**Background**

Body shops and foundries have to spot-weld, handle and palletise parts that are too heavy for their present robots. They need a floor-mounted, heavy-payload six-axis industrial arm that serves stations all round it. It works three shifts among weld spatter, dust and cooling water.

**Goals**

- Carry 280 kg, with the load's centre up to 300 mm from the middle of the tool face.
- Reach 3,200 mm from the vertical turning axis to the wrist centre.
- Turn through a full circle on its base.
- Move at 50°/s or more on the three main axes and 90°/s or more on the wrist axes.
- Repeat a position within ±0.2 mm.
- Build 150 a year at no more than €60,000 each, without the control cabinet.

**Constraints**

- Mass: at most 2,800 kg. The plants move arms with a fork truck, whose forks are 100 × 50 mm and spread to 1,000 mm overall.
- Floor plate, measured from the turning axis: eight M24 anchors at (±200, ±412) and (±315, ±330) mm, and two 20 mm locating pins at (260, −372) and (−260, 372) mm.
- Tool face: ISO 9409-1-160-11-M12.
- Supply: three-phase 400 V, 15 kW, from a separate cabinet that holds the drives.
- Thirty-two 24 V, 1 A tool wires must end in a socket at the elbow.
- The wrist must be sealed to IP67.
- If control fails at full speed and load, mechanical stops must catch the three main axes before structure meets structure.
- Regreasing must not need dismantling, and any motor must be replaceable with the arm on its floor plate.

The designer's answer:

**What 280 kg at full stretch asks**

1. **Loads.** With its centre 300 mm off the tool face, the load lies 0.5 m from the wrist centre. It asks 280 × 9.81 × 0.5 = 1,373 N m of axes 4 and 5, and, when it lies 300 mm to one side instead, 280 × 9.81 × 0.3 = 824 N m of axis 6. With the structure's weight I estimate 10,720 N m at axis 2 and no more than 9,050 at axis 3. Both are to be confirmed by weighing.

2. **Link lengths.** The shoulder stands 330 mm forward of the turning axis and 910 up. The lower arm is 1,150 long. The wrist centre lies 1,730 along the forearm, whose line runs 255 above the elbow: √(1,730² + 255²) = 1,749. In line they give 3,229 mm.

**Keeping the elbow drive off the elbow**

3. **A parallelogram drives axis 3.** A motor and reducer at the elbow would be simpler. But they weigh about 183 kg, which adds 183 × 9.81 × 1.15 = 2,060 N m at the shoulder. The shoulder would also carry the forearm's moment: 10,720 + 9,050 is far over the 11,000 N m reducer. So both drives face each other on the shoulder axis. The far one turns the lower arm. The near one turns a crank, and a 1,150 rod passes its motion to a lever on the elbow. Crank and lever are both 461 between centres.

4. **The price is reach.** A parallelogram can't straighten. A buffer on the lower arm meets the rod at both ends of a 135° fold, and the controller stays 2° inside. The wrist centre then reaches 3,203 mm.

5. **Link pins.** At the controller's worse limit of the fold, the rod's lever arm shrinks to 172 mm. A peak torque of 22,500 N m then puts 22,500 / 0.172 = 131 kN in the rod. Half of that, 26.5 mm out from the rod's eye, bends the 40 mm pin to 276 N/mm², so the pins are quenched and tempered 42CrMo4. Fatigue at the eye's edge is still to be worked out. Their bearings are cylindrical rollers, which don't wedge the forks open. Seal and bearing share one outside diameter, so both ears are bored in one pass.

6. **No balancer.** A spring or gas cylinder would relieve axis 2, but adds cost and a wearing part. By my estimate the drive holds the arm without one, but by only 100 N m; if weighing shows that it needs more than 10,820 N m, axis 2 needs one.

**Six drives from two motors**

7. Motor torque × ratio × efficiency, capped by the reducer's rating, gives:

| Axis | Ratio | Needed, N m | Lasting, N m | Speed |
|---|---|---|---|---|
| 1 | 219 | acceleration only | 6,000 (peak 15,000) | 75°/s |
| 2 | 275 | 10,720 | 10,820 | 65°/s |
| 3 | 275 | 9,050 | 10,820 | 65°/s |
| 4 | 145 | 1,373 + wrist head | 1,600 | 120°/s |
| 5 | 176 | 1,373 + wrist head | 1,600 | 110°/s |
| 6 | 103 | 824 | 1,000 | 160°/s |

8. **The cost aim decides the sharing.** Axes 1 to 3 use one 7.5 kW, 48 N m motor, and axes 4 to 6 one 3.5 kW, 15 N m motor. Axis 3 takes the same reducer as axis 2, though it needs less.

9. **Gears stand ahead of the reducers.** On axis 1 the spur stage has 0.24 mm of backlash at 102 mm radius. Through 71:1 that is 0.24 / 102 / 71 × 3,203 = 0.11 mm in all at the wrist centre. Behind the reducer it would be 7.5 mm.

**A slim wrist without cables**

10. **The wrist motors sit behind the elbow.** On the wrist, those of axes 5 and 6 would load axis 3 with 28 kg, and their cables would have to survive ±360° of axis 4. Instead, a solid shaft turns inside a tubular one through the forearm. Bevel gears inside the wrist and spur gears under its side covers pass the motion on to the reducers. The cost is more gears, and axes 4, 5 and 6 are coupled, which the controller must cancel.

11. **Forearm tube.** It is 186 mm outside and 166 inside. Its plain part, 1.72 m from the load, bears 2,747 N × 1,716 mm / 231,000 mm³ = 20 N/mm². Stiffness and a castable wall set its size, not strength.

**Turning a full circle, and stopping**

12. **Axis 1's stop slides.** A fixed stop and a nose of these widths would take about 9° from each end. Here the turret's nose pushes a steel slider 68 mm along a trough onto a polyurethane block, so contact comes 2° past 180°. I estimate 5.5 kJ at full speed, shared by block and brake. Axes 2 and 3 have buffers between their links and the turret, besides the one that limits the fold.

13. **Harness.** Thirteen cables rise through axis 1 in a 64 mm bore, clamped at both ends of their twist. They take 180° over about 0.65 m, or 277°/m, and torsion cable is good for 360°/m. Seven go on to the elbow, one of them with the 32 tool wires.

**Making 150 a year**

- **Ductile iron sand castings:** base, turret, links, elbow housing, forearm, tilting body. At this volume patterns pay back, and most pieces need machining only at seats and joint faces, which serves the cost aim. Walls get 1.5° of draft, and box sections need windows to carry their cores.
- **A356 sand castings:** gear case, wrist housing and covers, because axis 2 lifts them with little to spare.
- **Gears:** 16MnCr5, hobbed, case-hardened, bores and journals ground. The bevel pairs are bought as lapped sets.
- **Turned pieces:** C45 for the link pins' caps, carriers and idler shafts; 6061 aluminium for the wrist's caps; 42CrMo4 for pins, sleeves and the tool flange.
- **Sheet and plate:** laser-cut, and bent where needed.
- **Bought:** motors with brakes and absolute encoders, cycloidal reducers with main bearings, bearings, seals, buffers, connectors.

**Putting it together**

1. Fit buffers, slider, connector panel and axis 1 reducer to the base.
2. Lower the turret on; add guide tube, axis 1 motor and fork pockets.
3. Join crank and lower arm by the hub, and hoist them between the turret's cheeks.
4. Push in the shoulder reducers from both sides, then adapters and motors.
5. Pin on the elbow housing, then the rod.
6. Fit spindle, axis 4 reducer, tube, nested shafts, gear case and wrist motors.
7. Screw on the wrist housing; shim the bevel gears; add trains, covers and flange.
8. Set the zeros by pins in reamed 8 mm holes, with the lower arm 20° back and the forearm 19° up.

For service, each wrist motor comes out with its pinion. The links must be propped before a motor leaves, since its brake goes with it. So that neither the lower arm nor the forearm falls if a prop slips or is forgotten, locking pins must join the turret to the lower arm and the lower arm to the elbow housing; their size is to be worked out, and so are the places of their holes, as the 8 mm ones for the zeros lie too near the castings' edges to be opened out. What metal this adds must stay within axis 2's spare 100 N m. Where a failed motor can't turn its link to the pin's hole, a hoist must bear the link and bring it there with that motor's brake opened. The pins don't hold the wrist, so the tool must come off before a wrist motor does.

**Check against the brief**

- **280 kg at 300 mm:** to be tested. Axis 2 has about 1% in hand, the tightest margin in the arm.
- **Reach 3,200 mm:** met, 3,203. A forearm of 1,700 would stop at 3,174. It slopes 15° there, so 30 mm more give 3,174 + 30 × cos 15° = 3,203. Their weight costs axis 2 about 17 N m; with wrist and load further out, axis 3 bears about 150 more.
- **Full circle:** met, ±180°.
- **Speed:** wrist met, 110°/s or more. Axis 1 met, 75°/s. Axes 2 and 3 run at 65°/s, but lifting full load from full reach at 50°/s is to be tested on one of them at a time, and missed on both at once: the 15 kW supply holds that to 36°/s or less. At its lasting 7.5 kW, the main motor manages 7,500 × 0.82 / 10,720 = 0.57 rad/s, or 33°/s, on axis 2, and by the same sum 39°/s on axis 3. For 50°/s, or 0.873 rad/s, it must give 10.7 × 0.873 / 0.82 = 11.4 kW, but for 135 / 50 = 2.7 s at most, as no lift turns an axis further than 135°. That takes 10,720 / 275 / 0.82 = 47.5 N m, against a peak of 120. The controller allows it for that long; the motor's maker must confirm it at that speed.
- **±0.2 mm:** to be tested, after the play of all gears and reducers is summed at the tool.
- **€60,000:** not costed; quotes must settle it before release. Shared motors and reducers and cast links serve it.
- **2,800 kg:** met, by an estimate of 2,450.
- **Fork truck:** the forks fit, with 119 × 74 mm free beside the clamping bars, at 906 to 944 mm overall; balance on the forks is to be tested.
- **Floor plate, tool face, 400 V, tool wires:** met, by eight 25 mm and two 20 mm holes at the places asked, eleven M12 threads on a 160 mm circle, 400 V motors and a 32-pole, 2 A socket.
- **15 kW:** to be tested. Two main motors at full power use it all, and full lifts at 50°/s on axes 2 and 3 at once would ask for (10.7 + 9.05) × 0.873 / 0.82 = 21.0, so the controller keeps the six drives to 15 kW in all and slows such lifts to 50 × 15 / 21.0 = 36°/s or less. That miss stays open: the buyer must be asked for more than 21 kW, or for leave to lift slower.
- **IP67:** to be tested. Lip seals and sealed joints are provided. The tilt seal is of type A, without a dust lip; it must become type AS.
- **Three shifts, spatter, dust and water:** not shown. The life of reducers, gears and bearings must be calculated, and the cables outside the castings need spatter sleeves, which the model lacks.
- **Stops:** to be tested, once the energy that axis 2 and the fold bring to their buffers is known. Axes 4 to 6 have controller limits only.
- **Regreasing:** met, by six nipples at the link pins and plugs at the gear rooms, but for axis 1: its drain leads to a reducer port that isn't in the model yet, and that the maker must confirm.
- **Motor exchange:** missed for the shoulder motors. They come out with the links propped, but until the locking pins are worked out nothing catches a link whose prop slips. Met for the wrist motors, with the links propped and the tool off. Taking axis 1's motor out under the crank is to be tested.

The model that follows has no locking pins. They hold up its release, for your fitters' safety.

design.py (build123d, millimetres) builds the pieces and their assembly, and ends with product, the parts list, where each made piece names the folder of its shop programs. Its other words: bodies: what moves as one, the first standing still; joins: how the copies of a body hold; joints: a tree, each at 0 in the pose drawn; stops: copies that meet at the end of a range; loops: pins that close a linkage; couples: gears, screws, belts and cables; followers: pushed along until they touch; cables: drawn only; order: each copy with the way it comes from, and how far; show: about six seconds of the product at work; stands: false if it is held, hung or bolted down; mounted: what a wall, door or bench holds; pushed: stays until it is moved on; yearly: how many are made in a year; spec: the ratings, loads, sizes and flows of such a product; drives: what moves each axis; tools: tool points with their payload; tolerances: datums, sizes and fits that matter, by piece. Part 1 of 6:

FILE: design.py
"""Six-axis parallel-link robot arm: 280 kg payload, 3,200 mm reach."""

import math
from functools import cache
from typing import NamedTuple

from build123d import *


# ---------------------------------------------------------------- Skeleton
SHOULDER_X, SHOULDER_Z = 330, 910  # axes 2 and 3, from axis 1 and the floor
ARM_LENGTH = 1150  # shoulder to elbow, and the link rod between its pins
FOREARM_RISE = 255  # elbow to the forearm's centre line
FOREARM_LENGTH = 1730  # along that line to the wrist centre
FLANGE_REACH = 200  # wrist centre to the tool face
LEVER = (-460, 25)  # rod pin, from the shoulder on the crank and from the elbow on the lever
ARM_LEAN, FOREARM_PITCH = 20, 19
NEAR, FAR = SIDES = (-1, 1)

# ---------------------------------------------------------------- Shop standards
DRAFT = 1.5
LEAD_IN = 1
EDGE_BREAK = 0.5  # on cut edges that a hand meets
SLIP = 0.02  # off the radius of a spigot or pin that slides in
PILOT_SLIP = 0.05  # off the radius of a large pilot, or of a cap's
TIGHT = 0.02  # on the radius of a pressed seat
JOURNAL = 0.005  # on the radius of a k5 bearing seat
SNUG = 0.01  # off the radius of an N7 bearing bore
END_PLAY = 0.4  # between a cap and the bearing that it only keeps in
SQUEEZE = 0.3  # of a gasket, a grommet or a cable clamp
THREAD_PITCH = {3: 0.5, 4: 0.7, 5: 0.8, 6: 1, 8: 1.25, 10: 1.5, 12: 1.75, 16: 2, 20: 2.5}
TAP_DRILL = {3: 2.5, 4: 3.3, 5: 4.2, 6: 5, 8: 6.8, 10: 8.5, 12: 10.2, 16: 14, 20: 17.5}
CLEARANCE = {3: 3.4, 4: 4.5, 5: 5.5, 6: 6.6, 8: 9, 10: 11, 12: 13.5, 16: 17.5, 20: 22}
COUNTERBORE = {6: 11, 8: 15, 10: 18, 12: 20, 16: 26, 20: 33}
HEAD = {3: 5.5, 4: 7, 5: 8.5, 6: 10, 8: 13, 10: 16, 12: 18, 16: 24, 20: 30}  # ISO 4762
SOCKET = {3: 2.5, 4: 3, 5: 4, 6: 5, 8: 6, 10: 8, 12: 10, 16: 14, 20: 17}
COUNTERSINK = 2.24  # ISO 10642 head, times the thread
DRILL_POINT, CORE_DRILL_POINT = 140, 118
BACKLASH = 0.12  # off each gear's tooth thickness
FLOAT = 2  # beside the outer ring of a bearing that only carries radially
OVERRUN = 2  # degrees from the controller's limit to a hard stop
GAUGE_D, GAUGE_DEPTH, GAUGE_SPAN = 8, 8, 76  # every axis is zeroed in the pose: by a pin through both links, or on axes 4 and 6 by a bridge with two pins
ON_FLOOR = (Align.CENTER, Align.CENTER, Align.MIN)


class Holes(NamedTuple):
    """A pattern on a face whose z points out of the metal. kind: tapped, drilled, reamed, counterbored or countersunk."""

    face: Plane
    points: list
    kind: str
    size: float  # the thread or screw; the diameter if drilled or reamed
    depth: float
    head: float = 0  # depth of the counterbore
    edge: float = 0  # the chamfer at its mouth


class Key(NamedTuple):
    """DIN 6885 A."""

    width: float
    height: float
    length: float
    sunk: float  # keyway depth in the shaft
    proud: float  # keyway depth in the hub


class EndWasher(NamedTuple):
    """On a shaft's end, under one countersunk screw."""

    r: float
    t: float
    screw: int


class Buffer(NamedTuple):
    """Solid polyurethane, bonded to a steel disc with a stud."""

    d: float
    height: float
    thread: int
    stud: float


class Gear(NamedTuple):
    module: float
    teeth: int

    @property
    def pitch_r(self):
        return self.module * self.teeth / 2

    @property
    def tip_r(self):
        return self.pitch_r + self.module


def polar(r, angle):
    return r * math.cos(math.radians(angle)), r * math.sin(math.radians(angle))


def bolt_circle(r, count, start=0, skip=()):
    return [polar(r, start + 360 * k / count) for k in range(count) if k not in skip]


def corners(x, y):
    return [(x, y), (-x, y), (-x, -y), (x, -y)]


def oblong(x0, x1, y0, y1, r):
    return [(x1 - r, y1 - r, r), (x0 + r, y1 - r, r), (x0 + r, y0 + r, r), (x1 - r, y0 + r, r)]


def level(z, x=0, y=0, way=1):
    """A face that looks up, or down."""
    return Plane((x, y, z), (1, 0, 0), (0, 0, way))


def flank(side, y, x=0, z=0):
    """A face that looks to the near or the far side."""
    return Plane((x, side * y, z), (1, 0, 0), (0, side, 0))


def across(x, z=0, way=1):
    """A face that looks forward or back along a link; its y is the link's z."""
    return Plane((x, 0, z), (0, way, 0), (way, 0, 0))


def gauge_hole(face, depth=GAUGE_DEPTH):
    return Holes(face, [(0, 0)], "reamed", GAUGE_D, depth, edge=EDGE_BREAK)


def stud_hole(face, buffer):
    return Holes(face, [(0, 0)], "tapped", buffer.thread, buffer.stud + 3)


# ---------------------------------------------------------------- Bought units
class Socket(NamedTuple):
    """A threaded round socket; its angled plug's cable leaves along the face's x."""

    face: Plane
    thread: int

    @property
    def outlet(self):
        return Vector(1.3 * self.thread + 12, 0, SOCKET_HEIGHT + 0.7 * self.thread)


class Motor(NamedTuple):
    """Drawn from its flange's face: the body along +z, the shaft along -z."""

    frame: float
    body: float
    length: float
    brake: float
    cap_d: float
    cap: float
    pilot_d: float
    circle: float
    screw: int
    flange: float
    shaft_d: float
    shaft: float
    key: Key
    power: Socket
    signal: Socket
    key_in: float = 3  # from the shaft's end

    @property
    def key_at(self):
        return self.key.length / 2 + self.key_in - self.shaft


SOCKET_HEIGHT, MOTOR_PILOT, MOTOR_SCREW_POCKET = 14, 4, 52
MAIN_MOTOR = Motor(180, 170, 258, 85, 92, 34, 114.3, 200, 12, 18, 35, 60, Key(10, 8, 45, 5, 3.3), Socket(Plane((22, -85, 215), (0, 0, -1), (0, -1, 0)), 40), Socket(Plane((-18, -72, 275), (0, 0, -1), (0, -1, 0)), 17))
WRIST_MOTOR = Motor(120, 116, 205, 50, 90, 14, 95, 130, 8, 12, 22, 45, Key(6, 6, 25, 3.5, 2.8), Socket(Plane((-14, 20, 219), (-1, 0, 0), (0, 0, 1)), 23), Socket(Plane((-14, -20, 219), (-1, 0, 0), (0, 0, 1)), 17), 5)


class Reducer(NamedTuple):
    """Heights are from the face on which the case's flange seats, outward."""

    flange_r: float
    flange: float
    body_r: float
    body: tuple
    output_r: float
    output: tuple
    pilot_r: float
    pilot: float  # beyond the output's face; negative if that face looks into the housing
    input_r: float
    case_screw: int
    case_points: list
    output_screw: int
    output_points: list
    ratio: int
    torque: int  # rated, as a mean over its life


SWING_MOTOR_ANGLE = -45
REDUCER_1 = Reducer(235, 20, 205, (-60, 72), 186, (-60, 90), 0, 0, 62, 12, bolt_circle(220, 28), 16, bolt_circle(165, 24, SWING_MOTOR_ANGLE, (22, 23, 0, 1, 2)), 71, 6000)
REDUCER_23 = Reducer(247, 18, 215, (-102, 26), 175, (-107, 24), 100, -10, 35, 12, bolt_circle(227, 30, 90, (0, 18)), 16, bolt_circle(122, 18), 275, 11000)
REDUCER_4 = Reducer(131, 18, 112, (-94, 18), 95, (-100, 18), 52, -7, 36, 8, bolt_circle(122, 24, 7.5), 10, bolt_circle(66, 12, 15), 29, 1600)
REDUCER_5 = Reducer(124, 12, 105, (-38, 20), 84, (-66, 12), 45, -5, 18, 8, bolt_circle(115, 18, 10), 10, bolt_circle(70, 16, 0, (15, 0, 1)), 21, 1600)
REDUCER_6 = Reducer(99, 14, 78, (-42, 26), 71, (-42, 34), 30, 6, 18, 8, bolt_circle(89, 12, 15), 8, bolt_circle(62, 16, 11.25), 33, 1000)
RACE = (-35, -20, 4)  # from, to and height of the bearing races that keep a reducer's three parts together
UNIT_GAP = 0.3  # between the parts of a unit that turn on each other

# Bore, outside, width
BEARING_6005, BEARING_6205, BEARING_6007, BEARING_6009 = (25, 47, 12), (25, 52, 15), (35, 62, 14), (45, 75, 16)
BEARING_61909, BEARING_16016, BEARING_6032, BEARING_61840 = (45, 68, 12), (80, 125, 14), (160, 240, 38), (200, 250, 24)
SWING_SEAL, NOSE_SEAL, TILT_SEAL, SHAFT_SEAL = (70, 80, 8), (210, 250, 15), (100, 125, 12), (25, 35, 7)
CARRIER_SHIM, SUPPORT_RING, LOCK_WASHER = (42, 52, 1), (45, 55, 3), (6.4, 11, 0.7)
PINION_SHIM, WHEEL_SHIM = (45, 55, 1), (25, 35, 2)  # made up in steps of 0.1, to set a bevel gear at the distance at which it was lapped
END_COVER_D, END_COVER_T = 90, 10
SHAFT_KEY, OUTER_KEY = Key(8, 7, 32, 4, 3.3), Key(14, 9, 32, 5.5, 3.8)
KEY_PAIR = (0, 180)  # under each bevel gear behind a wrist reducer: 110 N/mm2 on the flanks at peak torque
SPLINES, SPLINE_BORE, SPLINE_D, SPLINE_W = 6, 26, 30, 6  # ISO 14, on the axis 5 reducer's input: 60 N/mm2 at peak torque
SHAFT_WASHER, END_WASHER, ELBOW_WASHER = EndWasher(16, 4, 6), EndWasher(24, 8, 10), EndWasher(37.5, 12, 12)
RING_SPLIT = 0.32  # the inner ring's share of a bearing's section
EYE_THREAD, EYE_SHANK, EYE_COLLAR, EYE_OUTER, EYE_INNER, EYE_HEIGHT = 20, 30, 40, 72, 40, 71  # DIN 580 M20
PLUG_THREAD, PLUG_LENGTH = 10, 8
SET_SCREW, SET_SCREW_LENGTH = 6, 6
DOWEL_D, DOWEL_LENGTH, DIAMOND_LAND, DIAMOND_W = 8, 20, 2, 6
HUB_PIN_D, HUB_PIN_LENGTH, HUB_PIN_WALL, HUB_PIN_SLOT = 16, 50, 3, 2  # ISO 8752, as fitted; it is 16.5 to 16.8 when free
CROSS_PIN = 8, 40
NIPPLE_THREAD, NIPPLE_SHANK, NIPPLE_FLATS, NIPPLE_HEAD = 6, 5, 7, 3  # DIN 3405 A
ARM_BUFFER, CRANK_BUFFER, FOLD_BUFFER = Buffer(80, 25, 12, 20), Buffer(63, 40, 10, 15), Buffer(80, 65, 12, 20)
BLOCK_W, BLOCK_L, BLOCK_H, BLOCK_EDGE = 70, 120, 70, 8  # axis 1's buffers, of solid polyurethane
LUG_R, LUG_T, LUG_LENGTH, LUG_BARREL_R = 6, 1, 22, 3.5


class Pivot(NamedTuple):
    """A pin in the inner link, clamped to it through a sleeve and an inner ring at each end; a seal, outer ring, shim and cap in each ear of the fork.
    Grease goes in at each cap's middle, through the rollers and out under the seal's lip, which points away from them.
    The rollers are cylindrical, so no load wedges the ears apart. Widths are from the middle."""

    hub: float
    ear: float
    face: float
    seal: tuple
    bearing: tuple
    shim: tuple
    washer: EndWasher
    cap_r: float
    cap: float
    screw: int
    points: list

    @property
    def seal_at(self):
        return self.ear + 1

    @property
    def bearing_at(self):
        return self.seal_at + self.seal[2] + 2

    @property
    def bearing_end(self):
        return self.bearing_at + self.bearing[2]

    @property
    def cap_floor(self):
        return self.bearing_end + self.washer.t + 2


ELBOW_PIVOT = Pivot(118, 125, 180, (80, 100, 10), (65, 100, 26), (80, 100, 1), ELBOW_WASHER, 95, 15, 8, bolt_circle(83, 6))
ROD_PIVOT = Pivot(32, 37, 74, (50, 68, 8), (40, 68, 21), (55, 68, 1), END_WASHER, 52, 10, 6, bolt_circle(42.5, 4, 45))
CLAMP_GAP = 1  # a shaft ends so far short of the washer that clamps its rings


class Inlet(NamedTuple):
    """A bulkhead housing with its pin insert, on the connector panel."""

    x: float
    size: tuple
    cutout: tuple
    screw: int
    points: list
    pin_d: float
    pins: tuple  # pitch across and along, count across and along
    over_levers: float


POWER_INLET = Inlet(-140, (90, 165, 40), (82, 120), 6, corners(35, 74), 4, (18, 13, 4, 8), 120)  # size 48B
SIGNAL_INLET = Inlet(-10, (45, 142, 28), (35, 114), 4, corners(16, 65), 1.6, (5, 5.5, 6, 18), 57)  # size 24B; 40 of finger room lies between their levers
INLETS = POWER_INLET, SIGNAL_INLET

# ---------------------------------------------------------------- Base
PLATE_HALF, PLATE_CORNER, PLATE_T = 452, 255, 40
CONE_FOOT_R, CONE_BLEND, CONE_TOP_Z, NECK_R, NECK_Z = 410, 24, 188, 238, 200
PLATE_OUTLINE = [(x, y, 0) for x, y in sorted(corners(PLATE_HALF, PLATE_CORNER) + corners(PLATE_CORNER, PLATE_HALF), key=lambda p: math.atan2(p[1], p[0]))]
BASE_MOUTH_R, FOOT_RING_R, FOOT_RING_Z, TUNNEL_HALF = 359, 230, 8, 135
BOX_BACK, BOX_FRONT, BOX_HALF, BOX_TOP, BOX_WALL = -448, -257, 250, 290, 22
FACET_HALF, FACET_TOP_Y, FACET_TOP_Z = 160, 292, 152
PANEL_Z, PANEL_W, PANEL_H, PANEL_T, PANEL_RIM = 162, 440, 210, 4, 28
PANEL_CORNER, WINDOW_CORNER = 8, 3
PANEL_FACE = Plane((BOX_BACK + (PANEL_Z - PLATE_T) * math.tan(math.radians(DRAFT)), 0, PANEL_Z), (0, -1, 0), (-math.cos(math.radians(DRAFT)), 0, math.sin(math.radians(DRAFT))))
PANEL_POINTS = corners(PANEL_W / 2 - 11, PANEL_H / 2 - 11) + corners(PANEL_W / 6, PANEL_H / 2 - 11)
ANCHOR_HOLES = Holes(level(PLATE_T), corners(200, 412) + corners(315, 330), "drilled", 25, PLATE_T + 8, edge=EDGE_BREAK)  # for M24 anchors
LOCATING_HOLES = Holes(level(0, way=-1), corners(260, 372)[::2], "reamed", 20, 25)  # for two pins in the floor plate
SOLE_RELIEF_HALF, SOLE_RELIEF_AT, SOLE_RELIEF_R, SOLE_RELIEF = 165, 405, 25, 6  # between the four feet
BOX_SIDE_X, BOX_SIDE_Z = -387, 125
BOX_SIDE_HOLES = [Holes(flank(s, BOX_HALF - (BOX_SIDE_Z - PLATE_T) * math.tan(math.radians(DRAFT)), BOX_SIDE_X, BOX_SIDE_Z), [(0, 0)], "tapped", 16, 11, edge=EDGE_BREAK) for s in SIDES]
GAUGE_1_X = -273
BASE_GAUGE_HOLE = gauge_hole(level(BOX_TOP, GAUGE_1_X))
BASE_EYE_BOSS_R, BASE_EYE_BOSS = 26, 8
BASE_EYE_HOLES = Holes(level(PLATE_T + BASE_EYE_BOSS), corners(372, 292), "tapped", EYE_THREAD, PLATE_T + BASE_EYE_BOSS + 8)  # each ring turns 6 clear of the box
NECK_HOLES = Holes(level(NECK_Z), REDUCER_1.case_points, "tapped", REDUCER_1.case_screw, 24)
DRAIN_R, DRAIN_Z, DRAIN_TURN, DRAIN_NOTCH = 252, 168, -8, 20  # leads to the axis 1 reducer's drain port, which isn't drawn
DRAIN_FACE = Plane(Rot(0, 0, DRAIN_TURN) * across(DRAIN_R, DRAIN_Z).location)
DRAIN_WAY = Holes(DRAIN_FACE, [(0, 0)], "drilled", TAP_DRILL[PLUG_THREAD], DRAIN_R - REDUCER_1.body_r + 2)
DRAIN_THREAD = Holes(DRAIN_FACE, [(0, 0)], "tapped", PLUG_THREAD, PLUG_LENGTH + 5)
EARTH_Y, EARTH_Z = -105, 180  # on the box's front wall, behind the battery lid
EARTH_FACE = Plane((BOX_FRONT - BOX_WALL - (EARTH_Z - BOX_WALL) * math.tan(math.radians(DRAFT)), EARTH_Y, EARTH_Z), (0, 1, 0), (-math.cos(math.radians(DRAFT)), 0, -math.sin(math.radians(DRAFT))))
EARTH_HOLES = Holes(EARTH_FACE, [(0, 0)], "tapped", 6, 12)
PANEL_HOLES = Holes(PANEL_FACE, PANEL_POINTS, "tapped", 6, 12)
GASKET_T = 2
BRACKET_X, BRACKET_FOOT, BRACKET_DEPTH, BRACKET_W, BRACKET_T = 12, 30, 120, 90, 4  # inside the panel
BRACKET_EYE = (-92, -28)
BRACKET_POINTS = [(BRACKET_X + BRACKET_FOOT - 10, BRACKET_EYE[1] + s * (BRACKET_W / 2 - 12)) for s in SIDES]
LID_AT, LID_W, LID_H, LID_T, LID_RIM = (115, 0), 150, 130, 2, 15
LID_POINTS = corners(LID_W / 2 - 7, LID_H / 2 - 7)
BOARD_W, BOARD_H, BOARD_T, BOARD_HOLE, STANDOFF = 100, 80, 1.6, 3.2, 10
BOARD_POINTS = corners(BOARD_W / 2 - 5, BOARD_H / 2 - 5)
CELL_POINTS, CELL_PEGS, CELL_PEG_D = [(-10, 18), (-10, -18)], [(2.75, 6), (49.25, -6)], 2.65  # AA holders

# Axis 1's hard stop: the turret's nose pushes a slider along a trough in the box's roof onto a buffer, so both ends of the range lie past 180 degrees
# At full speed, reach and load the arm brings 5.5 kJ. Halved, a buffer takes 3.9 kJ and pushes with 150 kN; over those 10 degrees the brake takes the rest. Buffers are renewed after a crash
STOP_NOSE_X, STOP_NOSE_Z, STOP_NOSE_HALF = (250, 366), (296, 395), 30
FINGER_X, FINGER_TOP, SLIDER_HALF, SLIDER_FRONT, SLIDER_FILLET = (-367, -312), 318, 25, -285, 12
RAIL_X, RAIL_HALF, SLIDER_PLAY = (-394, FINGER_X[0]), 80, 2  # the rail, under the keeper, stops the slider from tipping
SLIDER_TRAVEL = round(STOP_NOSE_HALF + SLIDER_HALF + STOP_NOSE_X[1] * math.radians(OVERRUN))
SLIDER_Z = BOX_TOP - BLOCK_H
KEEPER_X, KEEPER_T, KEEPER_SCREW_X, KEEPER_SCREW_Y = (-430, FINGER_X[0] - SLIDER_PLAY), 20, -412, (20, 60, 100, 185)
KEEPER_Z, WAY_HALF, WAY_CORNER = BOX_TOP - KEEPER_T, SLIDER_TRAVEL + SLIDER_HALF + BLOCK_L, 12
WAY_X = RAIL_X[0] - SLIDER_PLAY / 2, SLIDER_FRONT + SLIDER_PLAY / 2
WAY_STEPS = [(oblong(back, WAY_X[1], -WAY_HALF, WAY_HALF, WAY_CORNER), z) for back, z in ((KEEPER_X[0] - 1, KEEPER_Z), (WAY_X[0], SLIDER_Z))]  # outline and floor
KEEPER_HOLES = Holes(level(KEEPER_Z), [(KEEPER_SCREW_X, s * y) for y in KEEPER_SCREW_Y for s in SIDES], "tapped", 12, 23)
BLOCK_X, BLOCK_SCREW_IN = -325, 18  # room is left beside and over each buffer for it to swell
BLOCK_HOLES = Holes(level(SLIDER_Z), [(BLOCK_X, s * (WAY_HALF - BLOCK_SCREW_IN)) for s in SIDES], "tapped", 8, 14)
WAY_DRAIN = Holes(across(BOX_FRONT + 4, SLIDER_Z + 5), [(0, 0)], "drilled", 8, BOX_FRONT + 6 - WAY_X[1])

# ---------------------------------------------------------------- Turret
SKIRT_R, SKIRT_Z, SKIRT_BORE_R, SKIRT_PILOT = 235, 238, 210, 12
TURRET_SEAT_Z = NECK_Z + REDUCER_1.output[1]
FLOOR_Z, FLOOR_PAD_R, FLOOR_PAD, GEAR_ROOM_Z = 375, 138, 8, 346
FLOOR_BREAK_FROM = 44  # degrees on each side of the motor, where the rim of the floor's pad lies open
TROUGH_R, TROUGH_Z = 192, 350  # round the pad, for the reducer's screws
TURRET_HALF, TURRET_EDGE, TURRET_WALL = 268, 65, 32
BOWL = (170, 730, 400)  # centre and radius of the front wall
TURRET_OUTLINE = [(-165, 330, 0), BOWL, (578, SHOULDER_Z, 0), (165, SHOULDER_Z, 0)]
CHEEK_R, CHEEK_IN, CHEEK_FACE = 250, 200, 282
NOTCH_Z, NOTCH_R = 665, 75
SHELF_X, SHELF_Y, SHELF_DEPTH = 470, -50, 100  # behind the notch: axis 2's hard stops, with a buffer on its top and a face for the arm's lug
SHELF_ANGLE, SHELF_R = math.degrees(math.atan2(NOTCH_Z - SHOULDER_Z, SHELF_X - SHOULDER_X)), math.hypot(NOTCH_Z - SHOULDER_Z, SHELF_X - SHOULDER_X)
ANVIL_X, ANVIL_Y, ANVIL_DEPTH = 395, (-4, 64), 185  # behind the shelf: axis 3's hard stop, with a face for the crank's buffer
ANVIL_ANGLE, ANVIL_R = math.degrees(math.atan2(NOTCH_Z - SHOULDER_Z, ANVIL_X - SHOULDER_X)), math.hypot(NOTCH_Z - SHOULDER_Z, ANVIL_X - SHOULDER_X)
FORWARD_BUFFER_AT = (515, 88)  # where the arm lands with its far leg
NAMEPLATE_Y, NAMEPLATE_ANGLE, CLIP_X, CLIP_Z = (-155, -35), -18, (360, 385), 641  # small threads in the front wall, and over each cable window
TURRET_LUGS = [((190, 278), (298, 362), 130), ((-300, -120), (324, 366), 170)]  # x, z, half width
EYE_BOSS_X, EYE_BOSS_Y, EYE_BOSS_R, EYE_BOSS_Z = 546, 254, 25, 1082
LEDGE_X, LEDGE_Z, LEDGE_Y, LEDGE_FLAT_Y = (-150, 295), (352, 412), 352, 296
POCKET_X, POCKET_Y, POCKET_Z = 38, 300, 405
POCKET_L, POCKET_W, POCKET_H, POCKET_WALL, POCKET_CORNER = 556, 180, 90, 8, 12
POCKET_SCREW_X, POCKET_SCREW_Y = (-160, -80, 0, 80, 160), 333
POCKET_BAR_L, POCKET_BAR_W, POCKET_BAR_T = 400, 40, 15  # inside, under the screws' heads
TURRET_WINDOW = [(97, 590, 48), (135, 680, 48)]
CABLE_WINDOW = [(375, 545, 28), (370, 578, 28)]
TURRET_RIB = [(405, 600, 9), (470, 730, 9)]
LEDGE_RIB_X, LEDGE_RIB_TOP, LEDGE_RIB_R = (-22, 283), 540, 9
SLOT_Y, SLOT_ANGLE, SLOT_L, SLOT_W = 83, -50, 135, 34
SWING_PINION, SWING_WHEEL = Gear(3, 22), Gear(3, 68)
SWING_MOTOR_AT = polar(SWING_PINION.pitch_r + SWING_WHEEL.pitch_r, SWING_MOTOR_ANGLE)
SWING_MOTOR_FACE = level(FLOOR_Z, *SWING_MOTOR_AT).rotated((0, 0, SWING_MOTOR_ANGLE))
SWING_HUB_Z, SWING_BORE_R, SWING_WHEEL_Z, SWING_FACE, SWING_PINION_HUB = 304, 40, 316, 24, 22
SWING_HUB_POINTS = bolt_circle(50, 8)
GUIDE_R, GUIDE_BORE_R, GUIDE_COLLAR_R, GUIDE_FOOT_Z, GUIDE_TOP_Z = 36, 32, 43, 130, FLOOR_Z + 12
GRIP_T, GRIP_SLIT, GRIP_EAR, GRIP_EAR_END, GRIP_SCREW_X = 15, 4, 12, 54, 47  # a saddle and a bow squeeze each grommet on the cables
GROMMET_HEAD, GROMMET_NECK = GRIP_T + 3, 10
SADDLE_POINTS = [polar((GUIDE_BORE_R + GUIDE_COLLAR_R) / 2, 90 + s * 35) for s in SIDES]
GUIDE_HOLES = Holes(level(GUIDE_TOP_Z).rotated((0, 0, SWING_MOTOR_ANGLE + 90)), SADDLE_POINTS, "tapped", 4, 7)


class Lane(NamedTuple):
    """A cable's diameter, and its place in the round bundle and, if it goes on to the elbow, in the flat loom."""

    d: float
    bundle: tuple
    loom: float = None


CORE, RING, LOOM_PITCH = bolt_circle(9.5, 3, 60), bolt_circle(24, 10), 12
POWER_LANES = [Lane(15, at) for at in CORE] + [Lane(11, RING[k], LOOM_PITCH * n) for k, n in ((3, -1), (5, 1), (7, 3))]
SIGNAL_LANES = [Lane(7, RING[k]) for k in (1, 2, 9)] + [Lane(7, RING[k], LOOM_PITCH * n) for k, n in ((4, -2), (6, 0), (8, 2))]
USER_LANE = Lane(10, RING[0], -3 * LOOM_PITCH)
LANES = [*POWER_LANES, *SIGNAL_LANES, USER_LANE]
STRAP_SPAN, STRAP_HEIGHT, STRAP_W, STRAP_FOOT, STRAP_T, CLAMP_LIP = 88, 15, 20, 18, 2, 3
STRAP_POINTS = [(s * (STRAP_SPAN / 2 + STRAP_T + STRAP_FOOT - 7), 0) for s in SIDES]
STRAP_PAD = (STRAP_SPAN + 2 * STRAP_FOOT + 6, STRAP_W + 2 * CLAMP_LIP)


def shoulder_face(side, y=CHEEK_FACE):
    """The far drive is the near one turned half round about the upright."""
    return Plane((SHOULDER_X, side * y, SHOULDER_Z), (-side, 0, 0), (0, side, 0))


def motor_holes(motor, face, depth):
    return Holes(face, bolt_circle(motor.circle / 2, 4, 45), "tapped", motor.screw, depth)


CHEEK_HOLES = {s: Holes(shoulder_face(s), REDUCER_23.case_points, "tapped", REDUCER_23.case_screw, 28) for s in SIDES}
FLOOR_HOLES = Holes(level(TROUGH_Z), REDUCER_1.output_points, "counterbored", REDUCER_1.output_screw, TROUGH_Z - TURRET_SEAT_Z + 2, 2)
SWING_MOTOR_HOLES = motor_holes(MAIN_MOTOR, SWING_MOTOR_FACE, 20)
FLOOR_PLUG_HOLES = Holes(level(FLOOR_Z), [polar(85, a) for a in (135, 200)], "tapped", PLUG_THREAD, FLOOR_Z - GEAR_ROOM_Z + 3)  # fill and vent
LEDGE_HOLES = {s: Holes(level(POCKET_Z), [(POCKET_X + x, s * POCKET_SCREW_Y) for x in POCKET_SCREW_X], "tapped", 16, 28) for s in SIDES}
LEDGE_SIDE_HOLES = [Holes(flank(s, LEDGE_Y, 0, sum(LEDGE_Z) / 2), [(x, 0) for x in (232, 272)], "tapped", 12, 18, edge=EDGE_BREAK) for s in SIDES]
TURRET_EYE_HOLES = Holes(level(EYE_BOSS_Z), [(EYE_BOSS_X, s * EYE_BOSS_Y) for s in SIDES], "tapped", EYE_THREAD, 35)


def bowl_face(y, angle):
    """On the turret's front wall, which its draft draws in toward the sides."""
    x, z = polar(BOWL[2] - abs(y) * math.tan(math.radians(DRAFT)), angle)
    return Plane((BOWL[0] + x, y, BOWL[1] + z), (0, 1, 0), (x, 0, z))


SMALL_TURRET_HOLES = [
    *(Holes(bowl_face(y, NAMEPLATE_ANGLE), [(0, 0)], "tapped", 6, 10, edge=EDGE_BREAK) for y in NAMEPLATE_Y),
    *(Holes(flank(s, TURRET_HALF, 0, CLIP_Z), [(x, 0) for x in CLIP_X], "tapped", 6, 10, edge=EDGE_BREAK) for s in SIDES),
]
FORWARD_BUFFER_HOLE = stud_hole(level(NOTCH_Z, *FORWARD_BUFFER_AT), ARM_BUFFER)

# Shoulder motor adapter and plate: heights from the cheek's face
ADAPTER_RIM, ADAPTER_RING_R, ADAPTER_TOP, ADAPTER_SEAT, ADAPTER_BORE_R = 44, 192, 68, 58, 125
ADAPTER_ROOM_R, ADAPTER_ROOM_Z = 180, 40
ADAPTER_RIB_ANGLES, ADAPTER_RIB_W, ADAPTER_RIB_TOP, ADAPTER_PLUG_R = (90, -54), 26, 71, 166
MOTOR_PLATE_R, MOTOR_PLATE_TOP, MOTOR_PLATE_SPIGOT = 147, 75, 7
MOTOR_PLATE_POINTS = bolt_circle(137, 24, 7.5)
ADAPTER_HOLES = Holes(level(ADAPTER_RIM), REDUCER_23.case_points, "counterbored", REDUCER_23.case_screw, ADAPTER_RIM - REDUCER_23.flange + 2, 14, EDGE_BREAK)
ADAPTER_SEAT_HOLES = Holes(level(ADAPTER_SEAT), MOTOR_PLATE_POINTS, "tapped", 8, ADAPTER_SEAT - ADAPTER_ROOM_Z + 3)
ADAPTER_PLUG_HOLES = Holes(level(ADAPTER_RIB_TOP), [polar(ADAPTER_PLUG_R, a) for a in ADAPTER_RIB_ANGLES], "tapped", PLUG_THREAD, ADAPTER_RIB_TOP - ADAPTER_ROOM_Z + 3, edge=EDGE_BREAK)
MOTOR_PLATE_T = MOTOR_PLATE_TOP - ADAPTER_SEAT + MOTOR_PLATE_SPIGOT
GUARD_X, GUARD_Y, GUARD_LENGTH, GUARD_T = 93, (-86, -30), 135, 6
GUARD_FOOT, GUARD_FOOT_W, GUARD_LIP, GUARD_LIP_START = 32, 44, 42, 25
GUARD_POINTS = [(GUARD_X + 22, GUARD_Y[1] - GUARD_FOOT_W * k / 4) for k in (1, 3)]
MOTOR_PLATE_HOLES = [
    Holes(level(MOTOR_PLATE_TOP), MOTOR_PLATE_POINTS, "counterbored", 8, MOTOR_PLATE_TOP - ADAPTER_SEAT + 2, 9, EDGE_BREAK),
    motor_holes(MAIN_MOTOR, level(MOTOR_PLATE_TOP), MOTOR_PLATE_T + 4),
    Holes(level(MOTOR_PLATE_TOP), GUARD_POINTS, "tapped", 6, 12),
]

# ---------------------------------------------------------------- Lower arm: x from the shoulder to the elbow, z backward
ARM_HALF, ARM_EDGE, ARM_WALL = 174, 18, 26
FOOT_R, HEAD_R = 216, 109
ARM_FRONT, ARM_KNEE, ARM_BACK = (400, 2080, 2300), (860, 130, 305), (560, 1574, -1498)  # centre and radius of each face's bow
ARM_OUTLINE = [(0, 0, FOOT_R), ARM_FRONT, ARM_KNEE, (ARM_LENGTH, 0, HEAD_R), ARM_BACK, (330, 274, -200)]
FOOT_FACE = CHEEK_FACE + REDUCER_23.output[0]
NEAR_LEG, FAR_LEG_IN, RELIEF_R = (68, 108), 102, (225, 440)
FOOT_PAD_R, FOOT_POCKET_R, FOOT_POCKET = 185, 90, 38
FOOT_MOUTH, BACK_MOUTH, HEAD_MOUTH_FRONT, HEAD_MOUTH_BACK = 100, 470, 925, 750  # where the front and back walls end
ARM_WINDOW = [(522, -38, 50), (618, -38, 50)]
FRONT_WINDOW_X, FRONT_WINDOW_L, FRONT_WINDOW_W = 642, 150, 76
SIDE_PADS, SIDE_PAD_TOP = [[(405, -150, 18), (405, -35, 18)], [(938, -78, 18), (938, 40, 18)]], ARM_HALF + 5
SIDE_PAD_HOLES = [Holes(flank(s, SIDE_PAD_TOP, x, (z0 + z1) / 2), [(0, z) for z in (-48, -16, 16, 48)], "tapped", 8, 14, edge=EDGE_BREAK) for s in SIDES for (x, z0, _), (_, z1, _) in SIDE_PADS]
FRONT_CLIP_X, FRONT_CLIP_Y = 455, 53
FRONT_PADS, FRONT_PAD, FRONT_PAD_TOP = (295, 850), (48, 64, 10), 4
NUB_X, NUB_Y, NUB_R, NUB_TOP = 425, (100, 160), 17, 106
BUFFER_X, BUFFER_Z, BUFFER_PAD = 640, 96, (84, 84, 26)
BUFFER_HOLES = stud_hole(level(BUFFER_Z, BUFFER_X), FOLD_BUFFER)
ARM_BACK_LIMIT, ARM_FORWARD_LIMIT, FORWARD_OVERRUN = 50, 90, 1  # from upright, and from the forward limit to the buffer
STOP_LUG_ANGLE = SHELF_ANGLE - 90 - ARM_BACK_LIMIT - OVERRUN  # under the far leg; the top of its buffer, which is the same as the crank's, lies on this line from the shoulder
STOP_LUG_R, STOP_LUG_T, STOP_LUG_Y = SHELF_R + CRANK_BUFFER.d / 2, 40, (FAR_LEG_IN + ARM_HALF) / 2
STOP_LUG_BLEND, STOP_LUG_ROOT = (244, 30), [(180, 75, 12), (130, -105, 12)]  # along that line and across it
STOP_LUG = Rot(0, -STOP_LUG_ANGLE, 0) * Pos(0, 0, -CRANK_BUFFER.height)
BACK_BUFFER_HOLE = stud_hole(Plane(STOP_LUG * Pos(STOP_LUG_R, STOP_LUG_Y, 0) * Rot(-DRAFT, 0, 0)), CRANK_BUFFER)
GAUGE_2_R, GAUGE_2_ANGLE, GAUGE_3_R, GAUGE_3_ANGLE = 280, -103, 125, -40  # from the shoulder and from the elbow, in the pose
ARM_GAUGE_HOLES = [
    gauge_hole(flank(FAR, ARM_HALF, *polar(GAUGE_2_R, GAUGE_2_ANGLE - 90 - ARM_LEAN))),
    Holes(flank(FAR, ARM_HALF, ARM_LENGTH), [polar(GAUGE_3_R, 90 + ARM_LEAN - GAUGE_3_ANGLE)], "reamed", GAUGE_D, ARM_WALL + 4, edge=EDGE_BREAK),
]
TURRET_GAUGE_HOLES = [
    gauge_hole(level(TURRET_LUGS[1][1][1], GAUGE_1_X), TURRET_LUGS[1][1][1] - TURRET_LUGS[1][1][0] + 2),
    Holes(flank(FAR, TURRET_HALF, SHOULDER_X, SHOULDER_Z), [polar(GAUGE_2_R, -GAUGE_2_ANGLE)], "reamed", GAUGE_D, TURRET_WALL + 2, edge=EDGE_BREAK),
]
ARM_STRAP_FACE = Plane((360, 35, -184), (0, 1, 0), (0, 0, 1))  # inside the front wall
ARM_STRAP_HOLES = Holes(ARM_STRAP_FACE, STRAP_POINTS, "tapped", 6, 12)
FOOT_HOLES = Holes(flank(FAR, FOOT_FACE), REDUCER_23.output_points, "tapped", REDUCER_23.output_screw, 38)
CRANK_BEARING_Y = NEAR_LEG[1] - 2

# ---------------------------------------------------------------- Crank, its hub, and the rod
CRANK_HALF, CRANK_R, FORK_R, CRANK_RECESS, CRANK_SLOT = 60, 120, 62, 8, 215
CRANK_WINDOW, CRANK_DISH = [(-150, 20, 36), (-186, 24, 34)], [(0, 0, 98), (-195, 24, 48)]
CRANK_WAIST = (-335, -335, -300)  # centre and radius of the hollow that clears the axis 1 motor until the buffer is crushed
# Axis 3 meets its stop with 1.6 kJ at most. In the 4 degrees that are left before the axis 1 motor, the buffer takes 0.8 kJ, the brake 0.7 and the rising load 0.6
FOREARM_UP_LIMIT, FOREARM_DOWN_LIMIT, CRANK_OVERRUN = 31, 104, 1  # from level, and from the upper limit to the buffer
CRANK_LUG_ANGLE = ANVIL_ANGLE - FOREARM_UP_LIMIT - CRANK_OVERRUN  # under the far half; its buffer's top lies on this line from the shoulder
CRANK_LUG_R, CRANK_LUG_T = ANVIL_R + CRANK_BUFFER.d / 2 + 1, 45
CRANK_LUG_BLEND, CRANK_LUG_ROOT = (147, 25), [(90, 60, 12), (95, -220, 12), (170, -175, -50)]  # along that line and across it
CRANK_LUG = Rot(0, -CRANK_LUG_ANGLE, 0) * Pos(0, 0, -CRANK_BUFFER.height)
CRANK_BUFFER_HOLE = stud_hole(Plane(CRANK_LUG * Pos(CRANK_LUG_R, CRANK_HALF / 2, 0) * Rot(-DRAFT, 0, 0)), CRANK_BUFFER)
HUB_R, HUB_FLANGE, HUB_BORE_R = 145, 60, 42
HUB_LENGTH = FOOT_FACE - CRANK_HALF + CRANK_RECESS
HUB_RECESS = 2 - REDUCER_23.pilot
# The screws' friction carries 24,000 N m. Six spring pins, which shear at 44,000, back it up; they give by the 0.1 that holes drilled apart may differ
HUB_POINTS, HUB_PIN_POINTS = bolt_circle(76, 12, 15), bolt_circle(87, 6)
HUB_HOLES = [
    Holes(level(0), REDUCER_23.output_points, "tapped", REDUCER_23.output_screw, 38),
    Holes(level(-HUB_RECESS), HUB_POINTS, "counterbored", 20, HUB_LENGTH - HUB_RECESS + 2, 21),
    Holes(level(-HUB_LENGTH, way=-1), HUB_PIN_POINTS, "drilled", HUB_PIN_D, HUB_PIN_LENGTH / 2),
]
CRANK_HOLES = [
    Holes(flank(NEAR, CRANK_HALF - CRANK_RECESS), HUB_POINTS, "tapped", 20, 36),
    Holes(flank(NEAR, CRANK_HALF - CRANK_RECESS), HUB_PIN_POINTS, "drilled", HUB_PIN_D, CRANK_HALF - CRANK_RECESS + 2),
]
ROD_HALF, ROD_EYE_R, ROD_SET, ROD_DEPTH, ROD_KNEE = 29, 57, 63, 112, 190
ROD_POCKETS, ROD_POCKET_R, ROD_WEB = [(215, 520), (650, 950)], 30, 12

# ---------------------------------------------------------------- Elbow housing: x forward from the elbow, z up
WEB_HALF, GUSSET_HALF, WEB_EDGE, WEB_WALL, WEB_TOP = 70, 84, 8, 20, 104
BARREL_FACE, BARREL_R, BARREL_END, CONE_END, NOSE_R, COLLAR, COLLAR_R = 40, 182, 62, 200, 116, (368, 448), 140
NOSE_ROOM_R, NOSE_WAIST_R, BARREL_STOCK = 103, 90, 4
LEVER_ROOM_X, LEVER_ROOM_HALF = (-365, -103), 54
LEVER_OUTLINE = [(*LEVER, FORK_R), (-10, -10, 125), (90, WEB_TOP - 20, 20), (-190, WEB_TOP - 60, 60)]
GUSSET_OUTLINE = [(0, -40, 88), (72, -82, 48), (305, 8, -102), (432, 122, 12), (432, 240, 12), (90, 240, 12), (70, WEB_TOP + 12, -12), (10, WEB_TOP - 32, 30)]
ELBOW_HUB_R, SADDLE_HALF, SADDLE_X = 84, 112, (-45, 118)
LEVER_WINDOW = [(-268, 14, 31), (-225, 10, 31)]
GUSSET_ROOM = [(110, -130, 12), (190, -130, 12), (190, -5, 12), (167, 19, -10), (203, 104, 10), (82, 106, 12), (30, 74, 8), (0, 0, -68), (-30, -86, 14), (85, -112, -12)]
GUSSET_WINDOW = [(163, 98, 29), (190, 124, 29)]
GUSSET_HOLE_AT, GUSSET_HOLE_ANGLE, GUSSET_HOLE_D, CHIN_HOLE_X, CHIN_HOLE_D = (218, 62), -30, 76, 325, 52
STRAP_AT, USER_BOX_AT, USER_BOX, USER_BOX_POINTS = (-185, -52), (-352, 8), (70, 70, 36), [(-26, -26), (26, 26)]
USER_SOCKET_D = 28.6  # MIL-DTL-26482, shell 18
STRAP_FACE, USER_BOX_FACE = flank(FAR, ROD_PIVOT.face, *STRAP_AT), flank(FAR, ROD_PIVOT.face, *USER_BOX_AT)
LEVER_HOLES = [Holes(STRAP_FACE, STRAP_POINTS, "tapped", 6, 12), Holes(USER_BOX_FACE, USER_BOX_POINTS, "tapped", 6, 12)]
NOSE_PAD_X, NOSE_PAD_R, TOP_BOSS_X, TOP_BOSS_R, TOP_BOSS_Z = 215, 26, 140, 20, 158
COLLAR_PAD_X, COLLAR_PAD_HALF, COLLAR_PAD = (388, 432), 40, 3
COLLAR_PAD_HOLES = [Holes(flank(s, COLLAR_R + COLLAR_PAD, sum(COLLAR_PAD_X) / 2, FOREARM_RISE), [(0, z) for z in (-25, 25)], "tapped", 8, 12, edge=EDGE_BREAK) for s in SIDES]
GAUGE_4_X = 405
ELBOW_GAUGE_HOLES = [gauge_hole(flank(FAR, GUSSET_HALF, *polar(GAUGE_3_R, GAUGE_3_ANGLE - FOREARM_PITCH))), gauge_hole(level(FOREARM_RISE + COLLAR_R, GAUGE_4_X))]
BARREL = across(BARREL_FACE, FOREARM_RISE, -1)  # the face that takes the axis 4 reducer and the gear case
CASE_FLAT = FOREARM_RISE - WEB_TOP - 6
CASE_POINTS = [polar(166, 90 + s * a) for a in (18, 54, 90, 141) for s in SIDES]
CASE_DOWEL_POINTS = [polar(166, 90 + a) for a in (-72, 36)]
BARREL_HOLES = [
    Holes(BARREL, REDUCER_4.case_points, "tapped", REDUCER_4.case_screw, 20),
    Holes(BARREL, CASE_POINTS, "tapped", 10, 22),
    Holes(BARREL, CASE_DOWEL_POINTS, "reamed", DOWEL_D, DOWEL_LENGTH / 2 + 1),
]

# Gear case and wrist drives: heights back from the barrel's face
MOTOR_PINION, LARGE_WHEEL, SMALL_WHEEL = Gear(2.5, 20), Gear(2.5, 100), Gear(2.5, 40)
WHEEL_FACE, WHEEL_HUB = 20, {5: 14, 6: 12}
WHEEL_Z = {4: 32, 5: 56, 6: 94}
DRIVE_ANGLE = {4: -33, 5: -147, 6: -90}
DRIVE_WHEEL = {4: LARGE_WHEEL, 5: LARGE_WHEEL, 6: SMALL_WHEEL}
DRIVE_AT = {n: polar(MOTOR_PINION.pitch_r + DRIVE_WHEEL[n].pitch_r, DRIVE_ANGLE[n]) for n in DRIVE_ANGLE}
CASE_DEPTH, CASE_EDGE, CASE_PAD, CASE_ROOM_R, CASE_ROOM_Z, CASE_POCKET_Z = 112, 16, 148, 152, 88, 128
PINION_ROOM_Z = 20  # the pinions' pockets begin here, so the joint face is closed all round
MOTOR_NECK_R, MOTOR_NECK, MOTOR_NECK_FLANGE, MOTOR_NECK_SPIGOT_R, MOTOR_NECK_SPIGOT, MOTOR_NECK_THROAT_R = 46, 72, 16, 33, 8, 28.5
MOTOR_NECK_SEAT, MOTOR_NECK_RELIEF_D = 4, 64.5  # the pinion's bearing, from the neck's foot; the bore over it
MOTOR_NECK_POINTS = bolt_circle(39, 4)
INPUT_HUB_R, INPUT_HUB_Z, INPUT_BORE_R = 54, 34, 27
INPUT_HUB_POINTS = bolt_circle(46.5, 8)
WHEEL_BEARING_Z = WHEEL_Z[5] - SUPPORT_RING[2] - BEARING_6009[2]  # the axis 5 shaft runs in the axis 4 wheel, right beside its own
CASE_HOLES = [
    Holes(level(CASE_PAD), CASE_POINTS, "counterbored", 10, CASE_PAD + 2, CASE_PAD - 101),
    Holes(level(CASE_PAD), [(x + a, y + b) for x, y in DRIVE_AT.values() for a, b in MOTOR_NECK_POINTS], "tapped", 6, 13),
]
CASE_PLUG_HOLES = Holes(level(CASE_DEPTH), [polar(120, 90 + s * 36) for s in SIDES], "tapped", PLUG_THREAD, CASE_DEPTH - CASE_ROOM_Z + 3, edge=EDGE_BREAK)
CASE_DOWEL_HOLES = Holes(level(0, way=-1), [(x, -y) for x, y in CASE_DOWEL_POINTS], "reamed", DOWEL_D, DOWEL_LENGTH / 2 + 1)
MOTOR_NECK_HOLES = [
    motor_holes(WRIST_MOTOR, level(MOTOR_NECK), MOTOR_NECK_FLANGE + 4),
    Holes(level(MOTOR_NECK - MOTOR_PILOT - 1), MOTOR_NECK_POINTS, "counterbored", 6, MOTOR_NECK, 7),
]

# ---------------------------------------------------------------- Forearm: stations along its centre line, from the elbow
SPINDLE_X, SPINDLE_R, SPINDLE_ROOM_R = BARREL_FACE - REDUCER_4.output[0], 79, 64
SPINDLE_FLANGE, TUBE_FLANGE_X, FLANGE_RING_R, TUBE_PILOT_R = (450, 472), 494, 134, 70
NOSE_BEARING_X = COLLAR[1] - NOSE_SEAL[2] - BEARING_6032[2] - 1
WRIST_BACK = -545  # from the wrist centre
TUBE_R, TUBE_ROOM_R, TUBE_END = 93, 83, FOREARM_LENGTH + WRIST_BACK
TUBE_SPIGOT_R, TUBE_SPIGOT, TUBE_NOSE_R, TUBE_NOSE, TUBE_THROAT_R = 56, 12, 48, 60, 33
TUBE_SEAT_DEPTH = 80  # two bearings this far apart hold the axis 5 bevel pinion square
SCREW_POCKET_W, SCREW_POCKET_L, SCREW_POCKET_FLOOR, SCREW_POCKET_WALL, SCREW_POCKET_ANGLES = 76, 56, 57, 16, (45, 135, 225, 315)
TUBE_POINTS = bolt_circle(118, 16, 11.25)
WRIST_CIRCLE_R = 73
WRIST_POINTS = [polar(WRIST_CIRCLE_R, a + k) for a in SCREW_POCKET_ANGLES for k in (-17, 0, 17)]
SPINDLE_BACK_HOLES = Holes(level(SPINDLE_X, way=-1), REDUCER_4.output_points, "tapped", REDUCER_4.output_screw, 26)
SPINDLE_FRONT_HOLES = Holes(level(SPINDLE_FLANGE[1]), TUBE_POINTS, "tapped", 12, SPINDLE_FLANGE[1] - SPINDLE_FLANGE[0] + 4)
TUBE_BACK_HOLES = Holes(level(TUBE_FLANGE_X), TUBE_POINTS, "counterbored", 12, TUBE_FLANGE_X - SPINDLE_FLANGE[1] + 2, 10)
TUBE_FRONT_HOLES = Holes(level(TUBE_END), WRIST_POINTS, "drilled", CLEARANCE[12], SCREW_POCKET_WALL + 2)
TUBE_PIN_HOLE = Holes(level(TUBE_END), [(0, WRIST_CIRCLE_R)], "reamed", DOWEL_D, DOWEL_LENGTH / 2 + 1)  # clocks the wrist
TUBE_GAUGE_HOLE = gauge_hole(flank(FAR, FLANGE_RING_R, 0, GAUGE_4_X + GAUGE_SPAN))
OUTER_SHAFT_D, OUTER_SHAFT_BORE, INNER_SHAFT_D = 45, 30, 25

# ---------------------------------------------------------------- Wrist: x forward from the wrist centre
WRIST_R, WRIST_NOSE, WRIST_ROOM_R, WRIST_WALL_X = 106, -168, 82, -198
WRIST_BROW = -234, 60  # centre and radius of the round behind the nose
FORK_IN, WRIST_FACE, COVER_LIP, COVER_ROOF, COVER_TOP = 104, 126, 149, 172, 200
TRAIN = {NEAR: [Gear(3, z) for z in (43, 64, 27, 32)], FAR: [Gear(3, z) for z in (32, 53, 32)]}  # from the wrist centre back
TRAIN_X = {s: [-sum(a.pitch_r + b.pitch_r for a, b in zip(TRAIN[s][:k], TRAIN[s][1:])) for k in range(len(TRAIN[s]))] for s in SIDES}

CROSS_GEAR, TRAIN_Y, TRAIN_FACE, OUTPUT_HUB_Y = TRAIN[NEAR][-1], 148, 20, 140
COVER_BEARING_Y = COVER_ROOF + 2
CHEEK_CIRCLES = {NEAR: [(0, 154), (-150, 150), (-388, 104)], FAR: [(0, 144), (-128, 141), (-292, 120)]}
PLATEAU_CIRCLES = {NEAR: [(0, 87), (-158, 81), (-383, 48)], FAR: [(0, 80), (-128, 78), (-262, 64)]}
COVER_ROOM_CIRCLES = {NEAR: [(0, 108), (TRAIN_X[NEAR][1], 106), (TRAIN_X[NEAR][3], 71)], FAR: [(0, 84), (TRAIN_X[FAR][1], 90), (TRAIN_X[FAR][2], 74)]}
CAP_R = {NEAR: [78, 73, 45, 40], FAR: [45, 45, 45]}
CAP_T, CAP_PLAY, CAP_SCREW = 6, 0.3, 5
CAP_SPIGOT = COVER_TOP - CAP_T - COVER_BEARING_Y - BEARING_6205[2]
COVER_POINTS = {
    NEAR: [polar(142, a) for a in (0, 30, 60, 90)] + [(-78, 140), (-155, 137), (-228, 123), (-305, 108), (-385, 93), (-457, 60), (-480, 0)],
    FAR: [polar(132, a) for a in (0, 45, 90)] + [(-95, 130), (-190, 122), (-285, 109), (-368, 76), (-400, 0)],
}
COVER_POINTS = {s: half + [(x, -z) for x, z in half if abs(z) > 1] for s, half in COVER_POINTS.items()}
COVER_POINTS[NEAR] += [(-118, -121)]
COVER_DOWEL_POINTS = {NEAR: [(-40, 136), (-345, -96)], FAR: [(-48, 122), (-240, -110)]}
COVER_PLUG_POINTS = {NEAR: [(-240, 48)], FAR: [(-190, 42)]}
COVER_SCREW_SEAT = 145
COVER_CLIP_HOLES = Holes(level(COVER_TOP, -82), [(0, s * 40) for s in SIDES], "tapped", 6, 10, edge=EDGE_BREAK)  # between the near cover's two large caps
CARRIER_R, CARRIER_FLANGE, CARRIER_PILOT_R, CARRIER_NOSE_Y, CARRIER_STEP_Y = 67, 8, 54, 70, 102
CARRIER_POINTS = bolt_circle(60.5, 4, 45)
CARRIER_X = {NEAR: [TRAIN_X[NEAR][3]], FAR: [TRAIN_X[FAR][0], TRAIN_X[FAR][2]]}
IDLER_X = {NEAR: TRAIN_X[NEAR][1:3], FAR: TRAIN_X[FAR][1:2]}
IDLER_SEAT_R, IDLER_COLLAR_R, SHOULDER_R, CROSS_TIP_Y, CROSS_KEY_Y = 15, 18, 15.5, 34, 52
BEVEL_5, BEVEL_6, BEVEL_FACE = (Gear(4, 20), Gear(4, 25)), (Gear(3, 20), Gear(3, 25)), 0.27  # pinion, wheel, share of the cone
BEVEL_5_BACK = TRAIN_X[NEAR][3] - WRIST_BACK - TUBE_NOSE - PINION_SHIM[2]  # apex to the pinion's back
NOSE_CAP_X = WRIST_NOSE - 3
BULKHEAD_X, BULKHEAD_LEAD, BULKHEAD_STOCK, BULKHEAD_WAY_Y, BULKHEAD_WAY_R = (-329, -311), 5, 3, 50, 8  # bears the first axis 6 bevel pinion; grease passes two openings
PINION_NOSE, PINION_SHOULDER, PINION_SHOULDER_R = 28, 57, 25  # that pinion, from its apex
PINION_PIN = PINION_SHOULDER + BEARING_61909[2] / 2  # its cross pin lies under the bearing's inner ring
WRIST_BACK_HOLES = Holes(across(WRIST_BACK, 0, -1), WRIST_POINTS, "tapped", 12, 28)
WRIST_PIN_HOLE = TUBE_PIN_HOLE._replace(face=WRIST_BACK_HOLES.face)
WRIST_PLUG_HOLES = Holes(across(WRIST_NOSE), [(s * 48, 0) for s in SIDES], "tapped", PLUG_THREAD, WRIST_NOSE - WRIST_WALL_X + 4)
GREASE_WAYS = {s: Holes(flank(s, WRIST_FACE), [(-208, z) for z in (-62, 62)], "drilled", 14, WRIST_FACE + 1) for s in SIDES}  # from both gear trains to the bevel gears
TILT_R, TILT_NEAR, TILT_FAR, TILT_NOSE_R, TILT_NOSE = 74, WRIST_FACE + REDUCER_5.output[0], 98, 98, (92, 138)
TILT_ROOM_R, TILT_COLLAR, TILT_PLUG_Y, TILT_PLUG_ANGLE = 45, 30, 35, 120
TILT_PLUG_HOLES = [Holes(Plane(Rot(0, s * TILT_PLUG_ANGLE, 0) * across(TILT_R).location), [(TILT_PLUG_Y, 0)], "tapped", PLUG_THREAD, TILT_R - TILT_ROOM_R + 3) for s in SIDES]  # fill and drain
TILT_SIDE_HOLES = Holes(flank(NEAR, TILT_NEAR), REDUCER_5.output_points, "tapped", REDUCER_5.output_screw, 20)
TILT_NOSE_HOLES = Holes(across(TILT_NOSE[1]), REDUCER_6.case_points, "tapped", REDUCER_6.case_screw, 18)

GAUGE_5_X = 110
TILT_GAUGE_HOLES = [gauge_hole(flank(FAR, TILT_NOSE_R, GAUGE_5_X)), gauge_hole(level(TILT_NOSE_R, GAUGE_5_X))]
WRIST_GAUGE_HOLE = gauge_hole(flank(FAR, WRIST_FACE, GAUGE_5_X), WRIST_FACE - FORK_IN + 2)
GAUGE_WAY = Holes(level(WRIST_FACE, GAUGE_5_X, way=-1), [(0, 0)], "drilled", GAUGE_D + 2, COVER_TOP - WRIST_FACE)  # through the far cover

# Tool flange: ISO 9409-1-160-11-M12
TOOL_R, TOOL_CIRCLE, TOOL_PILOT_R, TOOL_PILOT = 100, 160, 50, 8
TOOL_T = FLANGE_REACH - TILT_NOSE[1] - REDUCER_6.output[1]
TOOL_HOLES = [
    Holes(level(TOOL_T), bolt_circle(TOOL_CIRCLE / 2, 12, 90, (0,)), "tapped", 12, TOOL_T + 4, edge=EDGE_BREAK),
    Holes(level(TOOL_T), [polar(TOOL_CIRCLE / 2, 90)], "reamed", 12, 14, edge=EDGE_BREAK),
    Holes(level(TOOL_T), REDUCER_6.output_points, "counterbored", REDUCER_6.output_screw, TOOL_T + 2, 9, EDGE_BREAK),
]
TOOL_EXITS = Holes(level(0, way=-1), [(x, -y) for x, y in TOOL_HOLES[0].points], "drilled", TAP_DRILL[12], 2, edge=(12 - TAP_DRILL[12]) / 2 + EDGE_BREAK)  # the threads are countersunk from behind too
TOOL_GAUGE_HOLE = gauge_hole(flank(FAR, TOOL_R, 0, GAUGE_5_X + GAUGE_SPAN - FLANGE_REACH + TOOL_T))


def cap_points(r):
    return bolt_circle(r - 7, 6, 30) if r > 60 else bolt_circle(r - 7, 4, 45)


def pivot_holes(pivot, side, x, z=0):
    return Holes(flank(side, pivot.face, x, z), pivot.points, "tapped", pivot.screw, 2 * pivot.screw + 2)


def cheek_holes(side):
    """In each side of the wrist housing: for the cover, its dowels, the bearing carriers and the axis 5 reducer."""
    face = flank(side, WRIST_FACE)
    return [
        Holes(face, COVER_POINTS[side], "tapped", 8, WRIST_FACE - FORK_IN + 3),
        Holes(face, COVER_DOWEL_POINTS[side], "reamed", DOWEL_D, DOWEL_LENGTH / 2 + 1),
        Holes(face, [(x + a, b) for x in CARRIER_X[side] for a, b in CARRIER_POINTS], "tapped", 6, 14),
        *([Holes(face, REDUCER_5.case_points, "tapped", REDUCER_5.case_screw, WRIST_FACE - FORK_IN + 5)] if side == NEAR else []),
    ]


def cover_holes(side):
    """Screws, cap screws and grease plug from outside; dowels from inside."""
    return [
        Holes(level(COVER_TOP), COVER_POINTS[side], "counterbored", 8, COVER_TOP - WRIST_FACE + 2, COVER_TOP - COVER_SCREW_SEAT),
        Holes(level(COVER_TOP - CAP_T), [(x + a, b) for x, r in zip(TRAIN_X[side], CAP_R[side]) for a, b in cap_points(r)], "tapped", CAP_SCREW, 11),
        Holes(level(COVER_TOP), COVER_PLUG_POINTS[side], "tapped", PLUG_THREAD, COVER_TOP - COVER_ROOF + 3, edge=EDGE_BREAK),
        Holes(level(WRIST_FACE, way=-1), [(x, -y) for x, y in COVER_DOWEL_POINTS[side]], "reamed", DOWEL_D, DOWEL_LENGTH / 2 + 1),
    ]


NOSE_CAP_HOLES = Holes(across(NOSE_CAP_X), cap_points(CAP_R[NEAR][3]), "tapped", CAP_SCREW, 11)
